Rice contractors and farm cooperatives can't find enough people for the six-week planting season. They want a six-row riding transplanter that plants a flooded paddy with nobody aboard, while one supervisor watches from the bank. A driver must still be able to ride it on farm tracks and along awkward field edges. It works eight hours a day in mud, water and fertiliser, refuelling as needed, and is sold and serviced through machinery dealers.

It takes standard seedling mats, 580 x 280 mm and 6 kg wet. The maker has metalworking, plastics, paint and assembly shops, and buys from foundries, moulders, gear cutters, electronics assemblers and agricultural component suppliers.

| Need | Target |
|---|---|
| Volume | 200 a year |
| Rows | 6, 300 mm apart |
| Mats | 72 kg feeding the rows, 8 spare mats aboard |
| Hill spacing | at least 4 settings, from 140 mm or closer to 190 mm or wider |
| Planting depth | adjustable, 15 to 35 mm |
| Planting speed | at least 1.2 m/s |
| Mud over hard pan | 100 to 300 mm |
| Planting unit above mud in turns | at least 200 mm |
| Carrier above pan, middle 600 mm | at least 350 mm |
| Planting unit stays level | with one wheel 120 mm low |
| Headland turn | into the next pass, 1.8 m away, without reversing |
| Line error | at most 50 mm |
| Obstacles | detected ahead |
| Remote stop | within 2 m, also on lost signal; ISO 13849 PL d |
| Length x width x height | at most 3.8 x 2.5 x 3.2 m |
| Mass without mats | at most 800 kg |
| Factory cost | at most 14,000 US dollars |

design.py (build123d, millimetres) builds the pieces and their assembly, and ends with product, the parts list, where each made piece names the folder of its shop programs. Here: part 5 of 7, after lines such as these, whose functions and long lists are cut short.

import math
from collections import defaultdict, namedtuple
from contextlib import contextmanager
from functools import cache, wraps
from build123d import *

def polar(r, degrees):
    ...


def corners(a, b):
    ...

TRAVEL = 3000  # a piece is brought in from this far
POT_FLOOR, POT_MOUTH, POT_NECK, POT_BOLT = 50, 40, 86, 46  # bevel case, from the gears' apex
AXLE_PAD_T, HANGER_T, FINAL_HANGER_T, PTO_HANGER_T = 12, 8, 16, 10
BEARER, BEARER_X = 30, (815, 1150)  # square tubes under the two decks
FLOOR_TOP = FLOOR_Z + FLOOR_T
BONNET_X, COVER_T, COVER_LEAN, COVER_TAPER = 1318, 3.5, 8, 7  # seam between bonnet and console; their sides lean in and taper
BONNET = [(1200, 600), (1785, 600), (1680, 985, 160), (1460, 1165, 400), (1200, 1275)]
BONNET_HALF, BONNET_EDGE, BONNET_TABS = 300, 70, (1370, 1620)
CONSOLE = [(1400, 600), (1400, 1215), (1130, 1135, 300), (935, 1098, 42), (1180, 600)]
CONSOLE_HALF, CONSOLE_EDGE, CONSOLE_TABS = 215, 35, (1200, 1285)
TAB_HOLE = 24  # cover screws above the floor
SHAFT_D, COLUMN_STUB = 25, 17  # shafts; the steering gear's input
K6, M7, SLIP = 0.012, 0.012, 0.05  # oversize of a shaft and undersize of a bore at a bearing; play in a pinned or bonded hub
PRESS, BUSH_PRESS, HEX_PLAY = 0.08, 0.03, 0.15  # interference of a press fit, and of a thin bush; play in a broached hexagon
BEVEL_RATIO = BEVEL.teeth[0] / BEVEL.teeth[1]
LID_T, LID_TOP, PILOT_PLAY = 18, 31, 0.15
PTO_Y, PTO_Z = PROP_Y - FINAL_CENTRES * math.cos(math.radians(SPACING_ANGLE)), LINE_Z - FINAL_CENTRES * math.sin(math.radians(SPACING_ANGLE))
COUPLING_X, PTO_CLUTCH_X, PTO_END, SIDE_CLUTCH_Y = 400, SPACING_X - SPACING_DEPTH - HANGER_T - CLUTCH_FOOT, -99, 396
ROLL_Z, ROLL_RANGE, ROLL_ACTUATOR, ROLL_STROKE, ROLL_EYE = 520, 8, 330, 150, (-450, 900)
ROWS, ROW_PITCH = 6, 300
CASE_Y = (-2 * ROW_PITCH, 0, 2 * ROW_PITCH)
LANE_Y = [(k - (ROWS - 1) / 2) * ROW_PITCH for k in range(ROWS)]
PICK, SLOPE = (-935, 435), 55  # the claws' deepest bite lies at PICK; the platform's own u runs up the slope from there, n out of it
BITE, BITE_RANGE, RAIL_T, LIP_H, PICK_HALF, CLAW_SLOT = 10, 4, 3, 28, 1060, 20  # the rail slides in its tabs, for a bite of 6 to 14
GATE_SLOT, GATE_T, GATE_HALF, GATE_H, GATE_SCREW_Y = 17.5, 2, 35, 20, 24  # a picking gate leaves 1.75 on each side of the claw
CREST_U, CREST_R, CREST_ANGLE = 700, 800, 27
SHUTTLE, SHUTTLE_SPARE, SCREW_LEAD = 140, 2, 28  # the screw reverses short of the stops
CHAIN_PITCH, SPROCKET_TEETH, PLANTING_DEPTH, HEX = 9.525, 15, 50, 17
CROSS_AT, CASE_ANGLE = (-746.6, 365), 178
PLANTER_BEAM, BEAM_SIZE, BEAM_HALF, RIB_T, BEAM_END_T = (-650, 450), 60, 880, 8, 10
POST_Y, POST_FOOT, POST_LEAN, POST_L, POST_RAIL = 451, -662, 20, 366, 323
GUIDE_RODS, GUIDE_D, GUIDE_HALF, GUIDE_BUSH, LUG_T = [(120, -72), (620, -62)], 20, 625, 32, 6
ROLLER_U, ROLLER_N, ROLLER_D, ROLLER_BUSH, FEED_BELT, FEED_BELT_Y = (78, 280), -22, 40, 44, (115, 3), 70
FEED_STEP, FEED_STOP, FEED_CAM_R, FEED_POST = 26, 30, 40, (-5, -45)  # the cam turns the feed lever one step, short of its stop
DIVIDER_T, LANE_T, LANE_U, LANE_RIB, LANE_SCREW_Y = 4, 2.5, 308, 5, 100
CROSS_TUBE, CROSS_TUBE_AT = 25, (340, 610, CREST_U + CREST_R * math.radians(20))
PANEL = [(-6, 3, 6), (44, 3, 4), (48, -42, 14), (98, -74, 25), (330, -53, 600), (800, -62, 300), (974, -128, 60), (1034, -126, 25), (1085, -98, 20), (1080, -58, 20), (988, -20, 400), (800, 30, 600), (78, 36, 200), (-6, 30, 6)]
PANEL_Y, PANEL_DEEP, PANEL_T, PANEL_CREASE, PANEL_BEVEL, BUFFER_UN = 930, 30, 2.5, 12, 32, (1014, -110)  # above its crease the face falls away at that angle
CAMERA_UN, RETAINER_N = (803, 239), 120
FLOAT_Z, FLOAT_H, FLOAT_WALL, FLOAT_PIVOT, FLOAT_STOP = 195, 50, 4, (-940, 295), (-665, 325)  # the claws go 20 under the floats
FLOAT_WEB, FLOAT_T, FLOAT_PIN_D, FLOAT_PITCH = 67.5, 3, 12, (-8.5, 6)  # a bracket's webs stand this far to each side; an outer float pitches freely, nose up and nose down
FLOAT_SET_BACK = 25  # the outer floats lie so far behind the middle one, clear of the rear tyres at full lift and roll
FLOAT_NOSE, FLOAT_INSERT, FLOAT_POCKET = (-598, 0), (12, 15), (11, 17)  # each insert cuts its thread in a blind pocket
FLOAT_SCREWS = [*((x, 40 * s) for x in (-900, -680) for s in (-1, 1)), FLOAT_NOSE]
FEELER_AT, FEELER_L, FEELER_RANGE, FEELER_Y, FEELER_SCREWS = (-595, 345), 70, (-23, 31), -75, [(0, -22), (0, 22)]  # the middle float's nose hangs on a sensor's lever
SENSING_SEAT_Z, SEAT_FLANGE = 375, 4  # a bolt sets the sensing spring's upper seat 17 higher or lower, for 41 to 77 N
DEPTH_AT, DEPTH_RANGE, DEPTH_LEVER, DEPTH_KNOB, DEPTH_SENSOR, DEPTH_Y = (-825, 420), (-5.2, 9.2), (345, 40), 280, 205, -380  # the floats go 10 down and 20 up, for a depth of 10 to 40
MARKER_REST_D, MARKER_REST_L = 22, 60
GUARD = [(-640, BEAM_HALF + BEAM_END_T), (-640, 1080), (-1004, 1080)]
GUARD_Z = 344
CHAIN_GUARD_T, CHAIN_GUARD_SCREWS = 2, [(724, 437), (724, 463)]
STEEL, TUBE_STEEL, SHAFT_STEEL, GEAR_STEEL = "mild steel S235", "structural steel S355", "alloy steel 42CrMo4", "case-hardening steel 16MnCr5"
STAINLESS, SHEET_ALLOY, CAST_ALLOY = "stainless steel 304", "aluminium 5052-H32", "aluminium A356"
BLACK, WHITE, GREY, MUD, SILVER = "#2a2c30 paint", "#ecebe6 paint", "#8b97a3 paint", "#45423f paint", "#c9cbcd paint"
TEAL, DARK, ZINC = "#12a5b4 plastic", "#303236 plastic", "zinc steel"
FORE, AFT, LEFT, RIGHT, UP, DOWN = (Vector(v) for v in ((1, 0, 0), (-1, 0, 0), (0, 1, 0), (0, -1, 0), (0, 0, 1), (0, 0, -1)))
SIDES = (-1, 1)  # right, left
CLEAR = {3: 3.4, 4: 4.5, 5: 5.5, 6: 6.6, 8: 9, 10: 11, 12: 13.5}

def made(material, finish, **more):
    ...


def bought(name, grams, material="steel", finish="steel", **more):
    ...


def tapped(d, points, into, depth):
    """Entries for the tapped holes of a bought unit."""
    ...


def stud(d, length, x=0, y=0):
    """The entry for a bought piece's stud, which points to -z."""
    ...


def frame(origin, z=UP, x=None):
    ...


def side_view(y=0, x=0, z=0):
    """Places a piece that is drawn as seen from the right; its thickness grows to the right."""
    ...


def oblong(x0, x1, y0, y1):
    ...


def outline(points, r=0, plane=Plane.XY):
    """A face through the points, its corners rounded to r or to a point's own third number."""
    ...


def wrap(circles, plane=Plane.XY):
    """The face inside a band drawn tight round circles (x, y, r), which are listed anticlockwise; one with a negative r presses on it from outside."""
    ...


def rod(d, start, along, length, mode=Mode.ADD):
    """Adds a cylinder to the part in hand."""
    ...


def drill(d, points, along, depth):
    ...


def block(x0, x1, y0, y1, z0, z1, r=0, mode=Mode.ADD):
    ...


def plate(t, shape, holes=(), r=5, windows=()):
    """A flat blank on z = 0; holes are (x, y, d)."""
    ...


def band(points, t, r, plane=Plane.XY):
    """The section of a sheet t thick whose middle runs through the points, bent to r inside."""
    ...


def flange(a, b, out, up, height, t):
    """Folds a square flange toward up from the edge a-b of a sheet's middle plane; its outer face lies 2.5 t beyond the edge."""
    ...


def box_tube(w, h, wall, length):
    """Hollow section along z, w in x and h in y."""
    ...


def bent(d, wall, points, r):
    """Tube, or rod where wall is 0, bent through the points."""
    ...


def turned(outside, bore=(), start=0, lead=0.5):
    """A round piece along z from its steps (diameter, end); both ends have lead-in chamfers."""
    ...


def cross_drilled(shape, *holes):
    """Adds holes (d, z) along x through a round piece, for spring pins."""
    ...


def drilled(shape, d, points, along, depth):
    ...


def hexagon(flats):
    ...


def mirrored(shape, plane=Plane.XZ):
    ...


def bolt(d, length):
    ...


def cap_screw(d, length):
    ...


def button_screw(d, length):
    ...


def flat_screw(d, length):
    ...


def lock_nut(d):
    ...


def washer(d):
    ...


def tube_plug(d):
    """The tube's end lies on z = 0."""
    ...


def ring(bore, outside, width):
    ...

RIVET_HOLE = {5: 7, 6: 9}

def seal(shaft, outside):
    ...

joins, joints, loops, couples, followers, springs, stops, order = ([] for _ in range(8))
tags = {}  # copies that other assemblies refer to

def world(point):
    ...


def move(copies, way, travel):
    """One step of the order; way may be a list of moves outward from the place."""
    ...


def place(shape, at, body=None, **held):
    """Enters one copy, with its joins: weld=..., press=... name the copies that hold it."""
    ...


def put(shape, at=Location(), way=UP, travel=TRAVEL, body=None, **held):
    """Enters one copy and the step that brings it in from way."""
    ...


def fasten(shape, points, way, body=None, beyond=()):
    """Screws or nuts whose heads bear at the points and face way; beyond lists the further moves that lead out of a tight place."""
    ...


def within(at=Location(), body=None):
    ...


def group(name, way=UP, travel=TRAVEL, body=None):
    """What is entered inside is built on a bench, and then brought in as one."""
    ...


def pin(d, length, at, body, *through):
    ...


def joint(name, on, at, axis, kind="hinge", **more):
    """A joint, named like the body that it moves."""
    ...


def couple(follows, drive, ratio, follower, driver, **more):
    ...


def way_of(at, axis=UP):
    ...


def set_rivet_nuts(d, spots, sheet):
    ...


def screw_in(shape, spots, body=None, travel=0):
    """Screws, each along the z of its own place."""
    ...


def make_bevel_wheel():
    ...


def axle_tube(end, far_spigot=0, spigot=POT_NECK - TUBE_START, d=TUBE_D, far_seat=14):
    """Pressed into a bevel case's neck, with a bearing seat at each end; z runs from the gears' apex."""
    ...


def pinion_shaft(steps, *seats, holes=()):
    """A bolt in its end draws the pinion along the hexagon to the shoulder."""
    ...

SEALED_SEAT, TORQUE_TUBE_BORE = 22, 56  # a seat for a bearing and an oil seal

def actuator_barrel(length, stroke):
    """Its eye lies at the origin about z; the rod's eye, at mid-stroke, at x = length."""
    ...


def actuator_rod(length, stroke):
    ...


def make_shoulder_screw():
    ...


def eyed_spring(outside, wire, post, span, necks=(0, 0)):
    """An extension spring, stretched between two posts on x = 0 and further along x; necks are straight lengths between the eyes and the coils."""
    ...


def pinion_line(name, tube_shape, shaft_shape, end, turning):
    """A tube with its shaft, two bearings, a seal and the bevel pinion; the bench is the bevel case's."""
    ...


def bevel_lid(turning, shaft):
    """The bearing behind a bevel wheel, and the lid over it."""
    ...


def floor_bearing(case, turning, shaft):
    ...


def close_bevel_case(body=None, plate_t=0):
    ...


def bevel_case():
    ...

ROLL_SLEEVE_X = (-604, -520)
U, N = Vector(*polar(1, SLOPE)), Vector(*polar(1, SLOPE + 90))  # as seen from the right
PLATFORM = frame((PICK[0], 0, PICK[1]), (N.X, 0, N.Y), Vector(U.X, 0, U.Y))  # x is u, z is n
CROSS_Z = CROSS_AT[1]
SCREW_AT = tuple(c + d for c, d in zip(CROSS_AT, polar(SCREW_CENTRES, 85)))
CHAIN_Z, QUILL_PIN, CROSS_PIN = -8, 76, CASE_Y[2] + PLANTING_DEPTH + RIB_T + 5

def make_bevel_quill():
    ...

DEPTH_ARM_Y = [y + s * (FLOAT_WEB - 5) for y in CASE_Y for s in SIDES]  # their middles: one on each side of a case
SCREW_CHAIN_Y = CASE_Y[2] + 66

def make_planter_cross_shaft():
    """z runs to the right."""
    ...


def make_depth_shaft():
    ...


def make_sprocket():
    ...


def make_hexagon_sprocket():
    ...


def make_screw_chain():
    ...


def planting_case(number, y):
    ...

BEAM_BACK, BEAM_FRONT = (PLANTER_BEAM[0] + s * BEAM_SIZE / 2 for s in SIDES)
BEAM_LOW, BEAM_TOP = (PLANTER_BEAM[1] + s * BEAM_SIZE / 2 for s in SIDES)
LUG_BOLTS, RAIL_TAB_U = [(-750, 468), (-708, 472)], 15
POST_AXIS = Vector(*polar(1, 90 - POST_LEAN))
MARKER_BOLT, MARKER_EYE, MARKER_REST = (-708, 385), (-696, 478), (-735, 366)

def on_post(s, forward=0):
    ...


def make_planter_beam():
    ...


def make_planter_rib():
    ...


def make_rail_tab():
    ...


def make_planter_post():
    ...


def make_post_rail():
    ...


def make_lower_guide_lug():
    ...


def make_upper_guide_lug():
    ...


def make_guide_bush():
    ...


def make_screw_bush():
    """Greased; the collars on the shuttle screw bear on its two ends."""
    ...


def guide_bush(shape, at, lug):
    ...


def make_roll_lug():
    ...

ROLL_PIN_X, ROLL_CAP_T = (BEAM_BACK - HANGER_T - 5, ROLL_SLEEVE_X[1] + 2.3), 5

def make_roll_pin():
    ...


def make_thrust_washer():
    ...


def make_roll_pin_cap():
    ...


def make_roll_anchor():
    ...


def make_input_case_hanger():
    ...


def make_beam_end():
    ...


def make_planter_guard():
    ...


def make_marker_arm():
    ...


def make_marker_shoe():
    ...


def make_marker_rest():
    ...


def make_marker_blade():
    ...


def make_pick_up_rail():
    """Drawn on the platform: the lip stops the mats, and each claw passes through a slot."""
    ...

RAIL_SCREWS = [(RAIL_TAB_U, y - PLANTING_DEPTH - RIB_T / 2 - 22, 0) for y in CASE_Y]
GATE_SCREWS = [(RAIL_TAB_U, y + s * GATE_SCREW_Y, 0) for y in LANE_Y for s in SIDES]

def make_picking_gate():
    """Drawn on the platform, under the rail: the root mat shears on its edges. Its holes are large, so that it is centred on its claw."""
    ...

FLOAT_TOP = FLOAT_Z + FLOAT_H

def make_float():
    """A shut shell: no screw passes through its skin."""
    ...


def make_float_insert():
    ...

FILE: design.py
def float_channel(ear, opening, aft=0):
    """Drawn in place under the middle case: a channel on the float, whose two webs carry the pivot pin. The right web has an ear with an opening."""
    t, (x, z) = FLOAT_T, FLOAT_PIVOT
    back, front, middle, low = x - 18, -618, FLOAT_WEB + t / 2, FLOAT_TOP + 4 * t
    rear = [(x + 60, low + 12, 20), (x + 14, z + 18, 10), (back, z + 18, 10), (back, low)]
    with BuildPart() as bracket:
        extrude(band([(-middle, low), (-middle, FLOAT_TOP + t / 2), (middle, FLOAT_TOP + t / 2), (middle, low)], t, 1.5 * t, Plane.YZ.offset(back)), front - back, dir=FORE)
        extrude(outline([(front, -40), (FLOAT_NOSE[0] + 18 - aft, -24, 8), (FLOAT_NOSE[0] + 18 - aft, 24, 8), (front, 40)], plane=Plane.XY.offset(FLOAT_TOP)), t)
        extrude(outline([(front, low), (front, low + 12, 6), *rear], plane=Plane.XZ.offset(-FLOAT_WEB - t)), t)
        extrude(outline([(front, low), (front, ear, 8), (-700, ear, 8), (-712, low + 12, 12), *rear], plane=Plane.XZ.offset(FLOAT_WEB)), t)
        extrude(Plane.XZ.offset(FLOAT_WEB) * opening, t, dir=RIGHT, mode=Mode.SUBTRACT)
        drill(FLOAT_PIN_D + 0.2, [(x, -FLOAT_WEB - t, z)], LEFT, 2 * (FLOAT_WEB + t))
        drill(CLEAR[8], [Vector(*p, FLOAT_TOP) + AFT * aft for p in FLOAT_SCREWS], UP, t)
        block(-870 - aft, -710 - aft, -42, 42, FLOAT_TOP, FLOAT_TOP + t, 20, Mode.SUBTRACT)
    return bracket.part


@made(STEEL, ZINC)
def make_float_bracket():
    """For an outer float: the edges of its window meet a shoulder screw in the rib, and end its pitch."""
    arm = Vector(FLOAT_STOP) - Vector(FLOAT_PIVOT)
    low, high = (FLOAT_PIVOT[1] + arm.rotate(Axis.Z, a).Y + 5.02 * s for a, s in zip(FLOAT_PITCH, SIDES))
    return float_channel(high + 9, outline(oblong(FLOAT_STOP[0] - 23, FLOAT_STOP[0] + 33, low, high), 4), FLOAT_SET_BACK)


@made(STEEL, ZINC)
def make_middle_float_bracket():
    """The float sensor's pin runs in its slot."""
    x, z = FEELER_AT[0] - FEELER_L, FEELER_AT[1]
    return float_channel(z + 14, wrap([(x - 20, z, 5.2), (x + 34, z, 5.2)]))


FLOAT_PIN_LOCK = FLOAT_WEB + FLOAT_T + 2.5 + 1.7  # a washer and a spring pin stand outside each web


@made("stainless steel 303", "steel")
def make_float_pin():
    end = FLOAT_PIN_LOCK + 5
    return cross_drilled(turned([(FLOAT_PIN_D - 0.1, end)], start=-end, lead=1), *[(3, s * FLOAT_PIN_LOCK) for s in SIDES])


@made("acetal (POM)", "black plastic")
def make_spring_seat():
    return turned([(48, SEAT_FLANGE), (38, 12)], [(CLEAR[10], SEAT_FLANGE), (22, 12)], lead=0)


SENSING_SPRING_Z = FLOAT_TOP + FLOAT_T + SEAT_FLANGE, SENSING_SEAT_Z - SEAT_FLANGE


@bought("stainless compression spring 3 x 45 x 175, 9 coils, 1.06 N/mm, ground ends", 80, "stainless spring steel 301")
def make_sensing_spring():
    """Presses the middle float through the water on to the mud."""
    return ring(39, 45, SENSING_SPRING_Z[1] - SENSING_SPRING_Z[0])


FLOAT_SENSOR, SENSOR_FLANGE = "angle sensor with ball-borne 70 mm lever and follower pin, 12 V, CAN, IP69K", 6.5


@made(STEEL, MUD)
def make_float_sensor_plate():
    """Drawn about the sensor's axis; the slot's ends stop the float. Its flange lies under the beam, and carries the sensing spring's bolt."""
    with BuildSketch() as slot:
        SlotArc(Edge.make_three_point_arc(*[polar(FEELER_L, 180 - a) for a in (FEELER_RANGE[0] + 0.3, 0, FEELER_RANGE[1] - 0.3)]), 10.8)
    t, back, top, nose = LUG_T, BEAM_BACK - FEELER_AT[0], BEAM_LOW - FEELER_AT[1], FLOAT_NOSE[0] - FEELER_AT[0]
    knee, heel = top - 4 * t, nose - 38
    with BuildPart() as bracket:
        add(plate(t, [(back, knee, 8), (back, -42, 8), (-40, -42, 8), (14, -32, 8), (14, knee, 0)], [(*p, 5) for p in FEELER_SCREWS], windows=[slot.face()]))
        extrude(band([(knee, t / 2), (top - t / 2, t / 2), (top - t / 2, -3 * t)], t, 1.5 * t, Plane.YZ.offset(heel)), 14 - heel, dir=FORE)
        extrude(outline([(heel, -3 * t), (14, -3 * t), (14, FEELER_Y - 18, 8), (heel, FEELER_Y - 18, 8)], plane=Plane.XZ.offset(-top)), t, dir=RIGHT)
        drill(10, [(nose, top, FEELER_Y)], RIGHT, t)
    return bracket.part


@bought(FLOAT_SENSOR, 90, "PBT-GF30", "black plastic")
def make_float_sensor():
    with BuildPart() as sensor:
        extrude(wrap([(*FEELER_SCREWS[0], 7), (0, 0, 16), (*FEELER_SCREWS[1], 7), (0, 0, 16)]), SENSOR_FLANGE, dir=UP)
        rod(30, (0, 0, 5), UP, 13)
        rod(10, (12, 0, 11), FORE, 16)  # socket
        drill(10.1, [(0, 0, 4)], UP, 14)
        drill(CLEAR[5], FEELER_SCREWS, UP, SENSOR_FLANGE)
    return sensor.part


@bought(FLOAT_SENSOR, 70, finish=ZINC)
def make_float_sensor_lever():
    with BuildPart() as lever:
        extrude(wrap([(0, 0, 10), (-FEELER_L, 0, 8)], Plane.XY.offset(18.5)), 5, dir=UP)
        rod(10, (0, 0, 4.1), UP, 15)
        rod(10, (-FEELER_L, 0, 19), DOWN, 38)
    return lever.part


@made(STEEL, ZINC)
def make_depth_arm():
    end = (FLOAT_PIVOT[0] - DEPTH_AT[0], FLOAT_PIVOT[1] - DEPTH_AT[1])
    return drilled(plate(8, wrap([(0, 0, 17), (*end, 12)]), [(*end, FLOAT_PIN_D)], windows=[hexagon(HEX + 0.2)]), 3, [(0, 20, 4)], RIGHT, 50)


@made(STEEL, WHITE)
def make_depth_lever():
    """The depth sensor's pin runs in its slot."""
    slot = wrap([(*polar(DEPTH_SENSOR - FEELER_L + r, DEPTH_LEVER[1]), 5.2) for r in (-1, 7)])
    return plate(8, wrap([(0, 0, 17), (*polar(*DEPTH_LEVER), 9)]), [(*polar(DEPTH_KNOB, DEPTH_LEVER[1]), 8)], windows=[hexagon(HEX + 0.2), slot])


DEPTH_SENSOR_AT = side_view(DEPTH_Y + 9, *DEPTH_AT) * Rot(0, 0, DEPTH_LEVER[1]) * frame((DEPTH_SENSOR, 0, 0), DOWN)


@made(STEEL, WHITE)
def make_depth_gate():
    at = lambda r, a: tuple(c + d for c, d in zip(DEPTH_AT, polar(r, DEPTH_LEVER[1] - a)))
    with BuildSketch() as slot:
        SlotArc(Edge.make_three_point_arc(*[at(DEPTH_KNOB, a) for a in (DEPTH_RANGE[0] - 0.04, 0, DEPTH_RANGE[1] + 0.04)]), 8.4)
    screws = [(*tuple((DEPTH_SENSOR_AT * Pos(*p)).position)[::2], 5) for p in FEELER_SCREWS]
    return plate(6, [(BEAM_BACK + 8, BEAM_TOP, 0), (BEAM_FRONT - 3, BEAM_TOP, 0), at(DEPTH_KNOB + 24, 13), at(DEPTH_KNOB + 24, -9), at(DEPTH_SENSOR - 18, -11)], screws, 8, [slot.face()])


@bought("star knob 40, M8 x 14", 35, "PA6", "black plastic", threads=stud(8, 14))
def make_star_knob():
    return drilled(turned([(8, 0), (18, 12), (40, 25)], start=-14), 12, [(*polar(22, 60 * k), 12) for k in range(6)], UP, 14)


CARDAN = "telescopic cardan shaft, 365 to 510 between crosses, 90 N m, with 45 N m overload ratchet, bores 25"
THROAT, INPUT_TUBE_END, CARDAN_SPAN = 38, 115, (365, 510)
CARDAN_FRONT = Vector(PTO_END - THROAT - 2, PTO_Y, PTO_Z)
CARDAN_REAR = Vector(CROSS_AT[0] + INPUT_TUBE_END + 28 + THROAT, PTO_Y, CROSS_Z)
CARDAN_L = (CARDAN_REAR - CARDAN_FRONT).length


def fork():
    """A cardan fork about its cross, with ears on x and its back toward +z."""
    with BuildPart() as part:
        extrude(outline([(-13, THROAT + 4), (-13, -13, 12.5), (13, -13, 12.5), (13, THROAT + 4)], plane=Plane.YZ), 29, both=True)
        block(-20, 20, -20, 20, -20, THROAT - 4, mode=Mode.SUBTRACT)
        drill(12.1, [(-30, 0, 0)], FORE, 60)
    return part.part


@bought(CARDAN, 350, finish=BLACK)
def make_cardan_yoke():
    with BuildPart() as yoke:
        add(fork())
        rod(40, (0, 0, THROAT), UP, 24)
        drill(SHAFT_D + SLIP, [(0, 0, THROAT + 1)], UP, 30)
        drill(8, [(-30, 0, THROAT + 14)], FORE, 60)
    return yoke.part


@bought(CARDAN, 90)
def make_cardan_cross():
    with BuildPart() as cross:
        Box(22, 22, 16)
        rod(12, (-29, 0, 0), FORE, 58)
        rod(12, (0, -29, 0), LEFT, 58)
    return cross.part


@bought(CARDAN, 1000, finish=BLACK)
def make_cardan_tube():
    with BuildPart() as tube:
        add(fork())
        rod(32, (0, 0, THROAT), UP, 280)
        block(-9.1, 9.1, -9.1, 9.1, THROAT + 10, 400, mode=Mode.SUBTRACT)
    return tube.part


@bought(CARDAN, 950)
def make_cardan_shaft():
    with BuildPart() as shaft:
        add(fork())
        block(-9, 9, -9, 9, THROAT, 315)
    return shaft.part


@made(TUBE_STEEL, MUD)
def make_input_tube():
    return axle_tube(INPUT_TUBE_END, far_seat=SEALED_SEAT)


@made(SHAFT_STEEL, "steel")
def make_input_shaft():
    return pinion_shaft([(SHAFT_D + K6, INPUT_TUBE_END + 26)], holes=[(8, INPUT_TUBE_END + 14)])


ROLL_DRIVE = "linear actuator 12 V 12 A, 1800 N, 27 mm/s, stroke 150, self-locking, with potentiometer and CAN driver"


@bought(ROLL_DRIVE, 1500, "aluminium", "#55585c paint")
def make_roll_actuator():
    return actuator_barrel(ROLL_ACTUATOR, ROLL_STROKE)


@bought(ROLL_DRIVE, 300, finish="chrome")
def make_roll_actuator_rod():
    return actuator_rod(ROLL_ACTUATOR, ROLL_STROKE)


def planter_frame():
    with group("planter frame"):
        beam = put(make_planter_beam(), frame((PLANTER_BEAM[0], -BEAM_HALF, PLANTER_BEAM[1]), LEFT, FORE))
        for y in CASE_Y:
            rib = put(make_planter_rib(), side_view(y - PLANTING_DEPTH), AFT, weld=beam)
            put(make_rail_tab(), PLATFORM * Pos(RAIL_TAB_U, y - PLANTING_DEPTH - RIB_T / 2, -RAIL_T - 6) * Rot(0, 0, 180), way_of(PLATFORM), weld=rib)
        lugs = [put(make_roll_lug(), frame((x, 0, ROLL_Z), FORE), weld=beam) for x in (BEAM_BACK - HANGER_T, BEAM_FRONT)]
        tags["roll pin"] = put(make_roll_pin(), frame((0, 0, ROLL_Z), FORE), FORE, weld=lugs)
        put(make_input_case_hanger(), side_view(PTO_Y + POT_FLOOR + HANGER_T, *CROSS_AT), AFT, weld=beam)
        tags["sensor plate"] = put(make_float_sensor_plate(), side_view(FEELER_Y, *FEELER_AT), DOWN, weld=beam)
        tags["gate"] = put(make_depth_gate(), side_view(DEPTH_Y + 9), weld=beam)
        axis, posts, guides, guards = Vector(POST_AXIS.X, 0, POST_AXIS.Y), [], [], []
        for s in SIDES:
            posts.append(put(make_planter_post(), frame((POST_FOOT, s * POST_Y, BEAM_TOP), axis, LEFT.cross(axis)), weld=beam))
            at = side_view(s * POST_Y + LUG_T / 2)
            guides += zip((put(make_lower_guide_lug(), at, AFT, weld=beam), put(make_upper_guide_lug(), at, weld=posts[-1])), GUIDE_RODS, (s, s))
            end = put(make_beam_end(), side_view(s * (BEAM_HALF + BEAM_END_T / 2) + BEAM_END_T / 2), LEFT * s, weld=beam)
            guards.append(put(make_planter_guard(), Pos(0, 0, GUARD_Z) * Rot(90 - 90 * s, 0, 0), LEFT * s, weld=end))
        x, z = on_post(POST_RAIL)
        rail = put(make_post_rail(), frame((x, BEARER / 2 - POST_Y, z), LEFT, axis), FORE, weld=posts)
        put(make_roll_anchor(), Pos(0, -ROLL_ACTUATOR, 0), FORE, weld=rail)
    for lug, (u, n), s in guides:
        tags["guide", s, u] = guide_bush(make_guide_bush(), PLATFORM * frame((u, s * POST_Y, n), LEFT * s), lug)
    set_rivet_nuts(6, [frame((BEAM_BACK, *p), AFT) for p in CHAIN_GUARD_SCREWS], beam)
    for s, guard in zip(SIDES, guards):
        put(tube_plug(22), frame((GUARD[-1][0], s * GUARD[-1][1], GUARD_Z), AFT), AFT, press=guard)


def planter_input():
    at = side_view(PTO_Y, *CROSS_AT)
    with within(at):
        with group("input case", [UP * 2, RIGHT * 400]):
            case = bevel_case()
            floor_bearing(case, "planter cross shaft", "Bevel quill-1")
            tube, shaft, pinion = pinion_line("planter input", make_input_tube(), make_input_shaft(), INPUT_TUBE_END, "planter input")
            joins.append([tube, case, "press"])
            with group("bevel quill"):
                quill = tags["quill"] = put(make_bevel_quill(), body="planter cross shaft")
                crown = put(make_bevel_wheel(), body="planter cross shaft", glue=quill)  # retaining compound
                put(seal(25, 40), Pos(0, 0, POT_MOUTH + LID_TOP - 7), press=bevel_lid("planter cross shaft", quill))
            put(seal(25, 40), Pos(0, 0, -POT_FLOOR), DOWN, press=case)
        close_bevel_case(plate_t=HANGER_T)
    joint("planter input", "planter", at.position, FORE)
    joint("planter cross shaft", "planter", at.position, LEFT)
    couple("planter cross shaft", "planter input", BEVEL_RATIO, crown, pinion)
    return shaft


def cardan_shaft(input_shaft):
    way = (CARDAN_REAR - CARDAN_FRONT).normalized()
    ears = way.cross(LEFT)
    front, rear = place(make_cardan_yoke(), frame(CARDAN_FRONT, FORE, LEFT), "pto"), place(make_cardan_yoke(), frame(CARDAN_REAR, AFT, LEFT), "planter input")
    move([front, rear, place(make_cardan_cross(), frame(CARDAN_FRONT, way, LEFT), "front cross"), place(make_cardan_cross(), frame(CARDAN_REAR, way, LEFT), "rear cross"),
          place(make_cardan_tube(), frame(CARDAN_FRONT, way, ears), "cardan tube"), place(make_cardan_shaft(), frame(CARDAN_REAR, -way, ears), "cardan shaft")], FORE, TRAVEL)
    pin(8, 40, frame(CARDAN_REAR + AFT * (THROAT + 14), FORE, RIGHT), "planter input", rear, input_shaft)
    joint("front cross", "pto", CARDAN_FRONT, LEFT)
    joint("cardan tube", "front cross", CARDAN_FRONT, ears)
    joint("cardan shaft", "cardan tube", CARDAN_FRONT + way * 250, way, "slide", range=[CARDAN_SPAN[0] - CARDAN_L, CARDAN_SPAN[1] - CARDAN_L])
    joint("rear cross", "cardan shaft", CARDAN_REAR, ears)
    loops.extend({"between": ["rear cross", "planter input"], "at": list(CARDAN_REAR + LEFT * 24 * s), "axis": list(LEFT)} for s in SIDES)
    return front


def angle_sensor(name, at, **more):
    with within(at, "planter"):
        lever = place(make_float_sensor_lever(), Location(), name)
        move([place(make_float_sensor(), Location()), lever], UP, 60)
        fasten(button_screw(5, 12), [(*p, SENSOR_FLANGE) for p in FEELER_SCREWS], UP, beyond=[UP * 40, way_of(at.inverse(), FORE) * TRAVEL])
        joint(name, "planter", (0, 0, 10), DOWN, **more)
    return lever

def float_sensor(name):
    """The mud tilts the middle float against its spring. The controller takes the depth sensor's reading from the float sensor's, and works the lift valve until the float lies level."""
    lever = angle_sensor("float feeler", side_view(FEELER_Y - LUG_T, *FEELER_AT), range=list(FEELER_RANGE), holds_by="load")
    stops.extend({"joint": "float feeler", "at": a, "between": [lever, tags["sensor plate"]]} for a in FEELER_RANGE)
    loops.append({"between": [name, "float feeler"], "type": "slot", "at": [FEELER_AT[0] - FEELER_L, -FLOAT_WEB, FEELER_AT[1]], "axis": list(LEFT), "along": list(FORE)})
    springs.append({"copy": tags["sensing spring"], "from": [name, [*FLOAT_NOSE, SENSING_SPRING_Z[0]]], "to": ["planter", [*FLOAT_NOSE, SENSING_SPRING_Z[1]]]})


def spring_adjuster():
    """The sensing spring's upper seat is clamped on a bolt that is screwed up through the sensor plate's flange; the clamping nut turns it, and a second nut locks it."""
    at = lambda z: (*FLOAT_NOSE, z)
    with group("spring adjuster", DOWN):
        put(bolt(10, 80), frame(at(SENSING_SPRING_Z[1]), DOWN))
        put(make_spring_seat(), frame(at(SENSING_SEAT_Z), DOWN))
        put(lock_nut(10), Pos(*at(SENSING_SEAT_Z)))
    put(lock_nut(10), Pos(*at(BEAM_LOW)), [UP * 45, FORE * TRAVEL])


def floats():
    at = side_view(0, *DEPTH_AT)
    arms = [put(make_depth_arm(), at * Pos(0, 0, -y - 4), DOWN, body="planting depth") for y in DEPTH_ARM_Y]
    put(make_depth_lever(), at * Pos(0, 0, -DEPTH_Y - 3), way_of(at * Rot(0, 0, DEPTH_LEVER[1]), FORE), body="planting depth")
    shaft = put(make_depth_shaft(), at, RIGHT, body="planting depth")
    pin(5, 26, at * Pos(0, 0, -CASE_Y[2] + 46) * Rot(0, 0, 90), "planting depth", shaft)
    for y, arm in zip(DEPTH_ARM_Y, arms):
        pin(3, 32, at * Pos(0, 0, -y) * Rot(0, 0, 90), "planting depth", shaft, arm)
    knob = put(make_star_knob(), at * frame((*polar(DEPTH_KNOB, DEPTH_LEVER[1]), -DEPTH_Y - 9), DOWN), LEFT, 60, "planting depth")
    joint("planting depth", "planter", at.position, LEFT, range=list(DEPTH_RANGE), holds_by=[knob, tags["gate"]])
    stops.extend({"joint": "planting depth", "at": a, "between": [knob, tags["gate"]]} for a in DEPTH_RANGE)
    angle_sensor("depth feeler", DEPTH_SENSOR_AT)
    loops.append({"between": ["planting depth", "depth feeler"], "type": "slot", "at": world((DEPTH_SENSOR_AT * Pos(-FEELER_L, 0, -10)).position), "axis": list(LEFT), "along": list(way_of(DEPTH_SENSOR_AT, FORE))})
    spring_adjuster()
    for k, y in enumerate(CASE_Y, 1):
        name = f"float {k}"
        with within(Pos(0, y, 0), name):
            with group(name, DOWN):
                aft = AFT * (FLOAT_SET_BACK if y else 0)
                put(make_float(), Pos(aft + UP * FLOAT_Z))
                fasten(make_float_insert(), [aft + (*p, FLOAT_TOP) for p in FLOAT_SCREWS], UP)
                bracket = put(make_float_bracket() if y else make_middle_float_bracket())
                fasten(bolt(8, 16), [aft + (*p, FLOAT_TOP + FLOAT_T) for p in FLOAT_SCREWS if y or p != FLOAT_NOSE], UP)
                if not y:
                    put(make_spring_seat(), Pos(*FLOAT_NOSE, FLOAT_TOP + FLOAT_T))
                    fasten(bolt(8, 16), [(*FLOAT_NOSE, SENSING_SPRING_Z[0])], UP)
                    tags["sensing spring"] = put(make_sensing_spring(), Pos(*FLOAT_NOSE, SENSING_SPRING_Z[0]))
            with within(side_view(0, *FLOAT_PIVOT)):
                pivot = put(make_float_pin(), Rot(0, 0, 90), travel=180)
                for s in SIDES:
                    fasten(washer(12), [(0, 0, s * (FLOAT_WEB + FLOAT_T))], UP * s)
                    pin(3, 32, Pos(0, 0, s * FLOAT_PIN_LOCK) * Rot(0, 0, 90), name, pivot)
            free = {"range": list(FLOAT_PITCH), "holds_by": "load"} if y else {}  # an outer float lies on the mud; lifted, it falls to its stop
            joint(name, "planting depth", (FLOAT_PIVOT[0], 0, FLOAT_PIVOT[1]), LEFT, **free)
            if y:
                stop, = fasten(make_shoulder_screw(), [(FLOAT_STOP[0], -PLANTING_DEPTH - RIB_T, FLOAT_STOP[1])], RIGHT, "planter")
                stops.extend({"joint": name, "at": a, "between": [bracket, stop]} for a in FLOAT_PITCH)
            else:
                float_sensor(name)


def planter():
    with group("planter", AFT, body="planter"):
        planter_frame()
        input_shaft = planter_input()
        for number, y in enumerate(CASE_Y, 1):
            planting_case(number, y)
        at = side_view(0, *CROSS_AT)
        tags["planter cross shaft"] = put(make_planter_cross_shaft(), at, LEFT, body="planter cross shaft")
        pin(5, 26, at * Pos(0, 0, CROSS_PIN) * Rot(0, 0, 90), "planter cross shaft", tags["planter cross shaft"])
        pin(5, 26, at * Pos(0, 0, QUILL_PIN - PTO_Y) * Rot(0, 0, -90), "planter cross shaft", tags["planter cross shaft"], tags["quill"])
        floats()
        with within(PLATFORM):
            with group("pick-up rail", FORE, 60):
                put(make_pick_up_rail())
                move([place(make_picking_gate(), Pos(0, y, 0)) for y in LANE_Y], DOWN + AFT, TRAVEL)
                fasten(flat_screw(5, 16), GATE_SCREWS, UP)
                fasten(lock_nut(5), [(u, y, -RAIL_T - GATE_T) for u, y, _ in GATE_SCREWS], DOWN)
            fasten(flat_screw(5, 16), RAIL_SCREWS, UP)
            fasten(lock_nut(5), [(u, y, -RAIL_T - 6) for u, y, _ in RAIL_SCREWS], DOWN)
        shuttle_screw()
        platform()
        for s in SIDES:
            y = BEAM_HALF + BEAM_END_T
            with group(f"row marker {s + 2}", LEFT * s):  # guidance makes them idle, so they are bolted upright and do not swing out
                shoe = put(make_marker_shoe(), side_view(s * (y + 3) + 3))
                rest_at = frame((MARKER_REST[0], s * (y + 3), MARKER_REST[1]), AFT)
                rest = put(make_marker_rest(), rest_at, AFT, weld=shoe)
                arm = put(make_marker_arm(), Pos(0, s * (y + 12), 0), LEFT * s, weld=shoe)
                put(make_marker_blade(), side_view(s * (y + 19.5) + 1.5), LEFT * s, weld=arm)
            fasten(bolt(12, 20), [(MARKER_BOLT[0], s * (y + 6), MARKER_BOLT[1])], LEFT * s)
            put(tube_plug(MARKER_REST_D), rest_at * Pos(0, 0, MARKER_REST_L), AFT, 20, press=rest)
        put(make_thrust_washer(), frame((BEAM_FRONT + HANGER_T + 0.8, 0, ROLL_Z), FORE), FORE)
        yoke = cardan_shaft(input_shaft)
    with within(body="planter"):
        put(make_roll_pin_cap(), frame((ROLL_PIN_X[1], 0, ROLL_Z), FORE), FORE, 60)
        fasten(bolt(12, 35), [(ROLL_PIN_X[1] + ROLL_CAP_T, 0, ROLL_Z)], FORE)
    pin(8, 40, frame(CARDAN_FRONT + FORE * (THROAT + 14), FORE, RIGHT), "pto", yoke, tags["pto shaft"])
    eye = Vector(ROLL_EYE[0] + 8, 0, ROLL_EYE[1])
    at = frame(eye, FORE, RIGHT) * Rot(180, 0, 0)
    move([place(make_roll_actuator(), at, "roll actuator"), place(make_roll_actuator_rod(), at, "roll rod")], UP + FORE, 150)
    put(make_shoulder_screw(), frame(eye + AFT * 8, FORE), FORE, 300, "hitch")
    fasten(make_shoulder_screw(), [eye + AFT * 8 + RIGHT * ROLL_ACTUATOR], FORE, "planter")
    joints.insert(next(k for k, j in enumerate(joints) if j["on"] == "planter"), {"name": "planter", "type": "hinge", "on": "hitch", "moves": "planter", "at": [ROLL_SLEEVE_X[0] + 45, 0, ROLL_Z], "axis": list(FORE), "range": [-ROLL_RANGE, ROLL_RANGE]})
    joint("roll actuator", "hitch", eye, FORE)
    joint("roll rod", "roll actuator", eye + RIGHT * 200, RIGHT, "slide", range=[-ROLL_STROKE / 2, ROLL_STROKE / 2])
    loops.append({"between": ["roll rod", "planter"], "at": list(eye + RIGHT * ROLL_ACTUATOR), "axis": list(FORE)})


# ---------------------------------------------------------------- Planter: seedling platform, shuttle and mat feed
LANE_TOP = 1
LANE_LOW = LANE_TOP - LANE_RIB - LANE_T
TUBE_N = LANE_LOW - 0.1 - CROSS_TUBE / 2
CREST_END = CREST_U + CREST_R * math.radians(CREST_ANGLE)
NUT_BOLTS, NUT_Y, LEVER_Y = [(195, -18), (228, -22)], ROW_PITCH + DIVIDER_T / 2, DIVIDER_T / 2 + 1 - ROW_PITCH
SCREW_UN = ((Vector(SCREW_AT) - Vector(PICK)).dot(U), (Vector(SCREW_AT) - Vector(PICK)).dot(N))
SCREW_LUG_Y = [y - PLANTING_DEPTH - RIB_T for y in (CASE_Y[0], CASE_Y[2])]
COLLAR_W = 11
SCREW_PINS = (-SCREW_LUG_Y[0] - 4.2 - COLLAR_W / 2, -SCREW_LUG_Y[0] + LUG_T + 2.2 + COLLAR_W / 2)  # a collar on either side of the right bush
FEED_CAM_Y = [LEVER_Y + 2.5 + s * SHUTTLE for s in SIDES]
PANEL_INSIDE, GUIDE_PIN_Y = PANEL_Y - PANEL_T, 2 * ROW_PITCH + DIVIDER_T / 2 + 3.5


def slope_at(s):
    """A place on the mats' way, s along it; past CREST_U it curves forward."""
    return Pos(s, 0, 0) if s <= CREST_U else Pos(CREST_U, 0, -CREST_R) * Rot(0, math.degrees((s - CREST_U) / CREST_R), 0) * Pos(0, 0, CREST_R)


def un(s, n):
    p = (slope_at(s) * Pos(0, 0, n)).position
    return p.X, p.Z


def swept(section, start, end):
    """A section across the slope, drawn on YZ, run along the mats' way."""
    with BuildPart() as part:
        extrude(Pos(start, 0, 0) * section, CREST_U - start, dir=FORE)
        revolve(Pos(CREST_U, 0, 0) * section, Axis((CREST_U, 0, -CREST_R), LEFT), math.degrees((end - CREST_U) / CREST_R))
    return part.part


def divider(lugs):
    (u0, n0), (u1, n1) = GUIDE_RODS
    under = [(50, -34, 10), (u0 - 22, n0 - 18, 20), (u0 + 16, n0 - 18, 18), (165, -34, 10), (244, -34, 5), (262, -50, 8), (u1 - 50, -44, 10), (u1 - 16, n1 - 18, 16), (u1 + 16, n1 - 18, 16), (u1 + 50, -44, 10)] if lugs else [(53, -41, 12), (80, -54, 10), (285, -51, 10), (330, -46, 10), (670, -44, 10)]
    top = 40 if lugs else 27
    crest = lambda n, back: [(*un(CREST_U + 110, n + 7), 700), (*un(CREST_END - back, n), 10)]
    shape = [(4, 2 if lugs else 9, 2), (50, 2 if lugs else 9, 3), *under, *crest(-42, 45), *crest(top - 6, 45)[::-1], (CREST_U - 40, top, 100), (12, top if lugs else 24, 4)]  # the nose stands back from the claws
    tubes = [outline([tuple((slope_at(s) * Pos(a, 0, TUBE_N + b)).position)[::2] for a, b in corners(CROSS_TUBE / 2 + 0.15, CROSS_TUBE / 2 + 0.15)]) for s in CROSS_TUBE_AT]
    holes = [(u, ROLLER_N, ROLLER_BUSH) for u in ROLLER_U] + ([(*p, GUIDE_D + 0.4) for p in GUIDE_RODS] + [(*p, CLEAR[6]) for p in NUT_BOLTS]) * lugs
    return plate(DIVIDER_T, shape, holes, windows=tubes)


@made(SHEET_ALLOY, WHITE)
def make_lane_divider():
    return divider(True)


@made(SHEET_ALLOY, WHITE)
def make_end_divider():
    return divider(False)


LANE_HOLES = [(s, y) for s in CROSS_TUBE_AT[::2] for y in (-LANE_SCREW_Y, LANE_SCREW_Y)]


@made("aluminium 6063-T6", WHITE)
def make_platform_tube():
    return drilled(box_tube(CROSS_TUBE, CROSS_TUBE, 2.5, 2 * PANEL_INSIDE), RIVET_HOLE[5], [(CROSS_TUBE / 2, 0, PANEL_INSIDE + y + s * LANE_SCREW_Y) for y in LANE_Y for s in SIDES], AFT, 3)


@bought("threaded insert M6 for square tube 25 x 2.5", 15, finish=ZINC, threads=tapped(6, [(0, 0, 0)], DOWN, 20))
def make_tube_insert():
    with BuildPart() as insert:
        block(-10, 10, -10, 10, -20, 0, 1.5)
        drill(6, [(0, 0)], DOWN, 20)
    return insert.part


def lane_ribs(n, lean):
    """One face of the ribbed sheet, from right to left; lean allows for the thickness at the ribs' flanks."""
    half = ROW_PITCH / 2 + 20
    return [(-half, n), *((y + d + lean * (1 if d > 0 else -1), n + h) for y in range(-120, 121, 40) for d, h in ((-12, 0), (-4, LANE_RIB), (4, LANE_RIB), (12, 0))), (half, n)]


LANE_TILT = Rot(0, -7, 0)  # from the platform to the lane's own frame, in which its ends lie level
LANE_X = [round((LANE_TILT * slope_at(s)).position.X) for s in (LANE_U, CREST_END)]


def lane_form(upper):
    with BuildPart() as form:
        add(swept(outline(lane_ribs(LANE_LOW, 0)[::-1] + upper, plane=Plane.YZ), LANE_U - 20, CREST_END + 30).moved(LANE_TILT))
    return form.part


@made("ASA", "#efe9d6 plastic")
def make_lane():
    half = (ROW_PITCH - DIVIDER_T) / 2 - 1
    with BuildPart() as lane:
        add(lane_form(lane_ribs(LANE_LOW + LANE_T, LANE_T * math.tan(math.atan2(LANE_RIB, 8) / 2))))
        block(*LANE_X, -half, half, -300, 300, mode=Mode.INTERSECT)
        with Locations(*[LANE_TILT * slope_at(s) * Pos(0, y, LANE_LOW) for s, y in LANE_HOLES]):
            Cylinder(CLEAR[5] / 2, 8, mode=Mode.SUBTRACT)
    return lane.part


def panel_form():
    """The inside of an edge panel."""
    run, fall = polar(40, PANEL_BEVEL)
    crease = (PANEL_T - PANEL_DEEP - 4 * fall / run, PANEL_CREASE - 4 - PANEL_T * math.tan(math.radians(PANEL_BEVEL / 2)))
    bevel = outline([crease, (crease[0] + fall, crease[1] + run), (crease[0], crease[1] + run)], plane=Plane.YZ)
    with BuildPart() as form:
        extrude(outline(inset(PANEL, PANEL_T)), PANEL_DEEP - PANEL_T, taper=4)
        add(side_view().inverse() * swept(bevel, -20, CREST_END + 60), mode=Mode.SUBTRACT)
        walls = [edge for face in form.faces() if abs(face.normal_at().Z) < 0.5 for edge in face.edges()]
        fillet([edge for face in form.faces() if face.normal_at().Z > 0.5 for edge in face.edges() if edge in walls], 1.1)
    return form.part


PANEL_SCREWS = [un(s, TUBE_N) for s in CROSS_TUBE_AT]


@made("ASA", TEAL)
def make_right_edge_panel():
    with BuildPart() as panel:
        add(panel_form())
        offset(amount=PANEL_T, openings=panel.faces().sort_by(Axis.Z)[0])
        drill(CLEAR[6], [(*p, PANEL_DEEP) for p in (*PANEL_SCREWS, BUFFER_UN)], DOWN, PANEL_T)
    return panel.part


@made("ASA", TEAL)
def make_left_edge_panel():
    return mirrored(make_right_edge_panel())


@bought("rubber corner buffer 48 x 48 x 20 with M6 insert", 60, "rubber", "black rubber", threads=tapped(6, [(0, 0, 0)], UP, 16))
def make_platform_buffer():
    with BuildPart() as buffer:
        extrude(outline(oblong(-9, 39, -39, 9), 7), 20, taper=5)
        drill(6, [(0, 0)], UP, 16)
    return buffer.part


@made(STAINLESS, "steel")
def make_guide_rod():
    return cross_drilled(ring(GUIDE_D - 4, GUIDE_D, 2 * GUIDE_HALF), *[(6, GUIDE_HALF + s * GUIDE_PIN_Y) for s in SIDES])


@made("aluminium 6063-T6", "aluminium")
def make_feed_roller():
    return ring(ROLLER_D - 4, ROLLER_D, 2 * PANEL_INSIDE - 2)


@bought("flanged polymer plain bush 40 x 44 x 6.5", 5, "acetal (POM)", "white plastic")
def make_roller_bush():
    return turned([(ROLLER_BUSH + PRESS, 0), (ROLLER_BUSH + 4, 2)], [(ROLLER_D + 0.4, 2)], -DIVIDER_T - 0.5, 0.3)


@bought("studded seedling feed belt 115 x 3, 530 long, fitted with 1.7% of stretch", 220, "rubber", "black rubber")
def make_feed_belt():
    loop = lambda r: wrap([(u, ROLLER_N, r) for u in ROLLER_U])
    with BuildPart() as belt:
        extrude(loop(ROLLER_D / 2 + FEED_BELT[1]) - loop(ROLLER_D / 2), FEED_BELT[0] / 2, both=True)
    return belt.part


@bought("one-way roller clutch 40 x 47 x 8", 40)
def make_one_way_clutch():
    return ring(ROLLER_D + 2 * SLIP, 47 + PRESS, 8)


STOP_R = ROLLER_U[1] - NUT_BOLTS[1][0]


@made("steel C45", ZINC)
def make_feed_lever():
    """Drawn about the upper roller; a cam kicks its hardened foot at each end of the shuttle's stroke."""
    with BuildSketch() as slot:
        SlotArc(Edge.make_three_point_arc(*[polar(STOP_R, 180 - a) for a in (-0.15, FEED_STOP / 2, FEED_STOP + 0.15)]), 10.3)
    sector, foot = [(-30, 40, 20), (-56, 36, 10), (-65, 6, 20), (-61, -11, 6), (-30, -16, 5)], [(-30, -34, 5), (-51, -54, 4), (-42, -63, 4), (-18, -56, 10)]
    return plate(5, [(29, 28, 28), *sector, *foot, (6, -56, 10), (29, -28, 26)], [(0, 0, 47), (*FEED_POST, CLEAR[6])], windows=[slot.face()])


SPRING_POSTS = Vector(NUT_BOLTS[0]), Vector(ROLLER_U[1], ROLLER_N) + Vector(FEED_POST)


@bought("stainless extension spring 1 x 9 x 80, 62 coils, 0.28 N/mm, with eyes", 10, "stainless spring steel 301")
def make_feed_spring():
    return eyed_spring(9, 1, 6, (SPRING_POSTS[1] - SPRING_POSTS[0]).length)


@made(STEEL, MUD)
def make_chain_guard():
    """Drawn in place, over the shuttle screw's chain; its foot lies on the back of the beam."""
    t, y = CHAIN_GUARD_T, SCREW_CHAIN_Y + 33
    low, high = Vector(CROSS_AT[0], y, CROSS_AT[1]), Vector(SCREW_AT[0], y, SCREW_AT[1])
    rise = (high - low).normalized()
    back, front = rise.cross(LEFT), BEAM_BACK - 2.5 * t
    heel, crown = low + (back - rise) * 30, high + (back + rise) * 30
    brow = crown + back * ((front - crown.X) / back.X)
    with BuildPart() as guard:
        extrude(outline([(front, heel.Z, 10), *((p.X, p.Z) for p in (brow, crown, heel))], plane=Plane.XZ.offset(-y)), t / 2, both=True)
        flange(heel + rise * 3, crown - rise * 3, back, RIGHT, 40, t)
        flange(crown - back * 3, brow + back * 3, rise, RIGHT, 40, t)
        flange((front, y, BEAM_LOW + 3), (front, y, BEAM_TOP - 3), FORE, LEFT, 40, t)
        drill(CLEAR[6], [(BEAM_BACK, *p) for p in CHAIN_GUARD_SCREWS], AFT, t)
    return guard.part


@made("steel C45", ZINC)
def make_feed_cam():
    """Its lobe is hardened."""
    return cross_drilled(plate(12, wrap([(0, 0, 17), (0, FEED_CAM_R - 8, 8)]), [(0, 0, 20.2)]), (6, 6))


@made("steel C45", ZINC)
def make_thrust_collar():
    return cross_drilled(turned([(35, COLLAR_W / 2)], [(20 + SLIP, COLLAR_W / 2)], -COLLAR_W / 2), (6, 0))


SHUTTLE_SCREW = "self-reversing lead screw 24 x 28, stroke 280, with pawl nut"


@bought(SHUTTLE_SCREW, 3300)
def make_shuttle_screw():
    """z runs to the right."""
    thread = (-NUT_Y - 42 - SHUTTLE, -NUT_Y + SHUTTLE + 2)
    shaft = turned([(20, thread[0]), (24, thread[1]), (20, -SCREW_LUG_Y[0] + 26)], start=-SCREW_CHAIN_Y - 22)
    return cross_drilled(shaft, (6, -SCREW_CHAIN_Y - 12), *[(6, -y) for y in FEED_CAM_Y], *[(6, z) for z in SCREW_PINS])


@bought(SHUTTLE_SCREW, 400, "bronze", "bronze")
def make_shuttle_nut():
    """Drawn on the platform from the right, on the side of a divider."""
    with BuildPart() as part:
        extrude(wrap([(*SCREW_UN, 20), (*NUT_BOLTS[1], 10), (*NUT_BOLTS[0], 10)]), -8)
        rod(40, (*SCREW_UN, 0), DOWN, 40)
        drill(24.2, [(*SCREW_UN, 0)], DOWN, 40)
        drill(CLEAR[6], NUT_BOLTS, DOWN, 8)
    return part.part


@made(STEEL, MUD)
def make_screw_lug():
    return plate(LUG_T, wrap([(*LUG_BOLTS[0], 12), (*LUG_BOLTS[1], 12), (*SCREW_AT, 24)]), [(*SCREW_AT, GUIDE_BUSH)] + [(*p, CLEAR[8]) for p in LUG_BOLTS])


STAY_WAY = (Vector(CAMERA_UN) - Vector(PANEL_SCREWS[1])).normalized()
RETAINER_HALF = 68
RETAINER_U = PANEL_SCREWS[1][0] + STAY_WAY.X / STAY_WAY.Y * (RETAINER_N - PANEL_SCREWS[1][1])


@made(STEEL, BLACK)
def make_retainer_stay():
    foot = Vector(PANEL_SCREWS[1]) - STAY_WAY * 45
    return plate(4, wrap([(foot.X, foot.Y, 9), (*CAMERA_UN, 9)]), [(*PANEL_SCREWS[1], CLEAR[6]), (*CAMERA_UN, CLEAR[6])])


@made(STEEL, SILVER)
def make_retainer_bar():
    return cross_drilled(ring(9, 12, 2 * PANEL_Y), *[(5.1, PANEL_Y + y + s * RETAINER_HALF) for y in LANE_Y for s in SIDES])


@made(STEEL, SILVER)
def make_mat_retainer():
    half = [(u, RETAINER_HALF, n) for u, n in ((RETAINER_U + 8, RETAINER_N), (RETAINER_U - 30, RETAINER_N), (RETAINER_U - 90, 28), (28, 28))]
    return bent(5, 0, half + [(u, -y, n) for u, y, n in reversed(half)], 12)


@bought("rice seedling mats 580 x 280, two in a lane", 11000, "foam", "#86a83a plastic", prop=True)
def make_seedling_mats():
    end = CREST_END - 25
    with BuildPart() as mats:
        add(swept(outline(oblong(-133, 133, LANE_TOP, 23), plane=Plane.YZ), 4, end))
        for k, y in enumerate((-106, -30, 30, 106)):
            steps = [42 + 14 * i for i in range(int((end - 42) / 14))]
            tips = [un(s, 82 + 9 * math.sin(1.7 * i + k) if i % 2 else 103 + 7 * math.sin(2.3 * i + 2 * k)) for i, s in enumerate(steps)]
            extrude(outline([un(s, 15) for s in (steps[0], CREST_U, *steps[-27::6], steps[-1])] + tips[::-1], plane=Plane.XZ.offset(-y)), 25, both=True)
    return mats.part


@bought("seedling camera with hood, 12 V 3 W, IP67", 450, "ABS", "#55546a plastic", threads=tapped(6, [(0, 0, 0)], UP, 16))
def make_seedling_camera():
    with BuildPart() as camera:
        extrude(outline([(-70, -42), (70, -42), (76, 45), (0, 34), (-76, 45)], 8), 70)
        drill(6, [(0, 0)], UP, 16)
    return camera.part


def thrust_collar(at, screw):
    pin(6, 34, at, "shuttle screw", put(make_thrust_collar(), at, RIGHT, body="shuttle screw"), screw)


def shuttle_screw():
    at = side_view(0, *SCREW_AT)
    with group("shuttle screw", [RIGHT * 2, FORE * 15 + UP * 60, AFT * 600 + UP * 300]):
        screw = place(make_shuttle_screw(), at, "shuttle screw")
        tags["shuttle nut"] = place(make_shuttle_nut(), PLATFORM * side_view(NUT_Y), "shuttle")
        move([screw, tags["shuttle nut"]], UP, TRAVEL)
        for y in FEED_CAM_Y[::-1]:
            cam = put(make_feed_cam(), at * Pos(0, 0, -y - 6), RIGHT, body="shuttle screw")
            pin(6, 34, at * Pos(0, 0, -y), "shuttle screw", cam, screw)
        thrust_collar(at * Pos(0, 0, SCREW_PINS[0]), screw)
        for s, y in zip(SIDES, SCREW_LUG_Y):
            with group(f"screw lug {s + 2}", LEFT * s):
                lug = put(make_screw_lug(), side_view(y))
                guide_bush(make_screw_bush(), at * Pos(0, 0, LUG_T / 2 - y), lug)
        thrust_collar(at * Pos(0, 0, SCREW_PINS[1]), screw)
        driven = put(make_sprocket(), at * frame((0, 0, -SCREW_CHAIN_Y), DOWN, LEFT), LEFT, body="shuttle screw")
        pin(6, 34, at * Pos(0, 0, -SCREW_CHAIN_Y - 12), "shuttle screw", driven, screw)
    move([place(bolt(8, 16), frame((x, y - LUG_T, z), RIGHT)) for x, z in LUG_BOLTS for y in SCREW_LUG_Y], [RIGHT * 24, AFT * 480 + UP * 360], 0)
    cross = side_view(SCREW_CHAIN_Y, *CROSS_AT)
    driver = put(make_hexagon_sprocket(), cross * Rot(180, 0, 0), LEFT, 60, body="planter cross shaft")
    pin(6, 34, cross * Pos(0, 0, -12) * Rot(0, 0, 90), "planter cross shaft", driver, tags["planter cross shaft"])
    belt = put(make_screw_chain(), cross * Rot(0, 0, 85), "wound")
    put(make_chain_guard(), way=[LEFT * 60, UP * 600])
    fasten(button_screw(6, 16), [(BEAM_BACK - CHAIN_GUARD_T, *p) for p in CHAIN_GUARD_SCREWS], AFT)
    joint("shuttle screw", "planter", at.position, LEFT)
    couples.append({"follows": "shuttle screw", "drive": "planter cross shaft", "between": [driver, driven], "belt": belt})
    joint("shuttle", "planter", (PLATFORM * Pos(GUIDE_RODS[0][0], POST_Y, GUIDE_RODS[0][1])).position, LEFT, "slide", range=[-SHUTTLE - SHUTTLE_SPARE, SHUTTLE + SHUTTLE_SPARE])
    couple("shuttle", "shuttle screw", SCREW_LEAD / 360, tags["shuttle nut"], screw, unit=True)  # one stroke: after ten turns the crossed thread brings the nut back

def platform():
    across = lambda u, y, n: frame((u, y, n), LEFT, FORE)
    with within(PLATFORM, "shuttle"):
        with group("platform"):
            dividers = {0: put(make_lane_divider(), side_view(DIVIDER_T / 2))}
            tubes = [put(make_platform_tube(), slope_at(s) * frame((0, -PANEL_INSIDE, TUBE_N), LEFT, UP), LEFT, weld=dividers[0]) for s in CROSS_TUBE_AT]
            for k in (1, -1, 2, -2, 3, -3):
                dividers[k] = put(make_lane_divider() if abs(k) < ROWS / 2 else make_end_divider(), side_view(k * ROW_PITCH + DIVIDER_T / 2), LEFT * k, weld=tubes)
            for k, held in dividers.items():
                move([place(make_roller_bush(), side_view(k * ROW_PITCH - DIVIDER_T / 2, u, ROLLER_N), press=held) for u in ROLLER_U], RIGHT, 20)
            for s, tube in zip(CROSS_TUBE_AT, tubes):
                for side in SIDES:
                    put(make_tube_insert(), slope_at(s) * frame((0, side * PANEL_INSIDE, TUBE_N), LEFT * side), LEFT * side, press=tube)
            for s, tube in zip(CROSS_TUBE_AT[::2], tubes[::2]):
                set_rivet_nuts(5, [slope_at(s) * Pos(0, y + v * LANE_SCREW_Y, LANE_LOW) for y in LANE_Y for v in SIDES], tube)
            with group("feed lever", DOWN, body="mat feed"):
                lever = put(make_feed_lever(), side_view(LEVER_Y + 5, ROLLER_U[1], ROLLER_N))
                clutch = put(make_one_way_clutch(), across(ROLLER_U[1], LEVER_Y, ROLLER_N), LEFT, press=lever)
            near, far = -ROW_PITCH + DIVIDER_T / 2, -ROW_PITCH - DIVIDER_T / 2
            beside = lambda p, y: Vector(tuple(p)[0], y, tuple(p)[1])
            stop, = fasten(cap_screw(6, 25), [beside(NUT_BOLTS[1], near)], LEFT)
            fasten(lock_nut(6), [beside(NUT_BOLTS[1], far)], RIGHT, beyond=[RIGHT * 20, DOWN * TRAVEL])
            posts = list(zip(SPRING_POSTS, (far, LEVER_Y), (near, LEVER_Y + 5), ("shuttle", "mat feed")))
            eyes = [beside(p, near + 13.75) for p in SPRING_POSTS]
            with group("feed spring", LEFT, 40):
                spring = put(make_feed_spring(), frame(eyes[0], LEFT, (eyes[1] - eyes[0]).normalized()))
                for p, back, face, body in posts:
                    fasten(cap_screw(6, 25), [beside(p, back + 18.5)], LEFT, body)
                    put(lock_nut(6), frame(beside(p, face), LEFT), RIGHT, 30, body)
            for p, back, _, body in posts:
                fasten(lock_nut(6), [beside(p, back)], RIGHT, body)
            springs.append({"copy": spring, "from": ["shuttle", world(eyes[0])], "to": ["mat feed", world(eyes[1])]})
            rollers = [put(make_feed_roller(), across(u, 1 - PANEL_INSIDE, ROLLER_N), LEFT, body=body) for u, body in zip(ROLLER_U, ("lower roller", "mat feed"))]
            joins.append([clutch, rollers[1], "glue"])
            belts = [put(make_feed_belt(), side_view(y + s * FEED_BELT_Y), "wound") for y in LANE_Y for s in SIDES]  # endless, and hung on as the rollers slide through
            for y in LANE_Y:
                tags["lane", y] = put(make_lane(), Pos(0, y, 0) * LANE_TILT.inverse())
                screw_in(button_screw(5, 12), [slope_at(s) * Pos(0, y + v, LANE_LOW + LANE_T) for s, v in LANE_HOLES])
        for u, n in GUIDE_RODS:
            guide = put(make_guide_rod(), across(u, -GUIDE_HALF, n), RIGHT)
            for s in SIDES:
                pin(6, 34, frame((u, s * GUIDE_PIN_Y, n), LEFT, AFT), "shuttle", guide)
        for u, n in NUT_BOLTS:
            fasten(cap_screw(6, 25), [(u, NUT_Y + 8, n)], LEFT)
            fasten(lock_nut(6), [(u, NUT_Y - DIVIDER_T, n)], RIGHT)
        for s, shape in zip(SIDES, (make_right_edge_panel(), make_left_edge_panel())):
            with group(f"edge panel {s + 2}", LEFT * s):
                put(shape, frame((0, s * (PANEL_Y - PANEL_DEEP), 0), LEFT * s, FORE))
                put(make_platform_buffer(), side_view(s * PANEL_Y, *BUFFER_UN) * Rot(0, 0, -SLOPE) * (Rot(180, 0, 0) * Rot(0, 0, 90) if s > 0 else Location()), LEFT * s)
                fasten(button_screw(6, 16), [(BUFFER_UN[0], s * PANEL_INSIDE, BUFFER_UN[1])], RIGHT * s)
            for part, out in ((washer(6), 0), (button_screw(6, 16), 1.6)):
                fasten(part, [(u, s * (PANEL_Y + out), n) for u, n in PANEL_SCREWS[::2]], LEFT * s)
        for y in LANE_Y:
            put(make_seedling_mats(), Pos(0, y, 0), rests=tags["lane", y])
        with group("mat retainers"):
            bar = put(make_retainer_bar(), across(RETAINER_U, -PANEL_Y, RETAINER_N))
            for s in SIDES:
                put(make_retainer_stay(), side_view(s * (PANEL_Y + 2) + 2), LEFT * s, weld=bar)
            for y in LANE_Y:
                put(make_mat_retainer(), Pos(0, y, 0), AFT, 40, weld=bar)
        for s in SIDES:
            fasten(button_screw(6, 16), [(PANEL_SCREWS[1][0], s * (PANEL_Y + 4), PANEL_SCREWS[1][1])], LEFT * s)
            put(make_seedling_camera(), side_view(s * PANEL_Y, *CAMERA_UN) * Rot(0, 0, -SLOPE) * Rot(0, 90 - 90 * s, 0), RIGHT * s, 100)
            fasten(button_screw(6, 16), [(CAMERA_UN[0], s * (PANEL_Y + 4), CAMERA_UN[1])], LEFT * s)
            stops.append({"joint": "shuttle", "at": s * (SHUTTLE + SHUTTLE_SPARE), "between": [dividers[1 if s > 0 else 2], tags["guide", 1, GUIDE_RODS[0][0]]]})
        joint("mat feed", "shuttle", (ROLLER_U[1], 0, ROLLER_N), RIGHT, range=[0, FEED_STOP])
        joint("lower roller", "shuttle", (ROLLER_U[0], 0, ROLLER_N), RIGHT)
        stops.extend({"joint": "mat feed", "at": a, "between": [lever, stop]} for a in (0, FEED_STOP))
        couples.extend({"follows": "lower roller", "drive": "mat feed", "between": rollers[::-1], "belt": belt} for belt in belts)


# ---------------------------------------------------------------- Floor, rear deck and seat
def flank(half, taper, side=-1):
    """The flat side of a cover: x runs forward along the floor on the right side, y up, z outward."""
    right = Plane(Pos(BONNET_X, -half, FLOOR_TOP) * Rot(0, 0, taper) * Rot(90 - COVER_LEAN, 0, 0))
    flip = lambda v: Vector(v.X, -v.Y, v.Z)
    return right if side < 0 else Plane(flip(right.origin), x_dir=-flip(right.x_dir), z_dir=flip(right.z_dir))


COVER_AT = Pos(BONNET_X, 0, FLOOR_TOP)
COVERS = {"bonnet": (BONNET, BONNET_HALF, COVER_TAPER, BONNET_EDGE, BONNET_TABS), "console": (CONSOLE, CONSOLE_HALF, -COVER_TAPER, CONSOLE_EDGE, CONSOLE_TABS)}


def on_flank(cover, side, x, up):
    return flank(*COVERS[cover][1:3], side).location * Pos(-side * x, up, 0)


def cover_tabs(cover):
    return [on_flank(cover, s, x - BONNET_X, TAB_HOLE) for s in SIDES for x in COVERS[cover][4]]


def inset(points, by):
    """An anticlockwise outline moved inward, with its corner radii."""
    out = []
    for a, p, b in zip(points[-1:] + points[:-1], points, points[1:] + points[:1]):
        u, v = (Vector(p[:2]) - Vector(a[:2])).normalized(), (Vector(b[:2]) - Vector(p[:2])).normalized()
        q = Vector(p[:2]) + UP.cross(u + v) * (by / (1 + u.dot(v)))
        out.append((q.X, q.Y, *(r - math.copysign(by, u.cross(v).Z) for r in p[2:])))
    return out
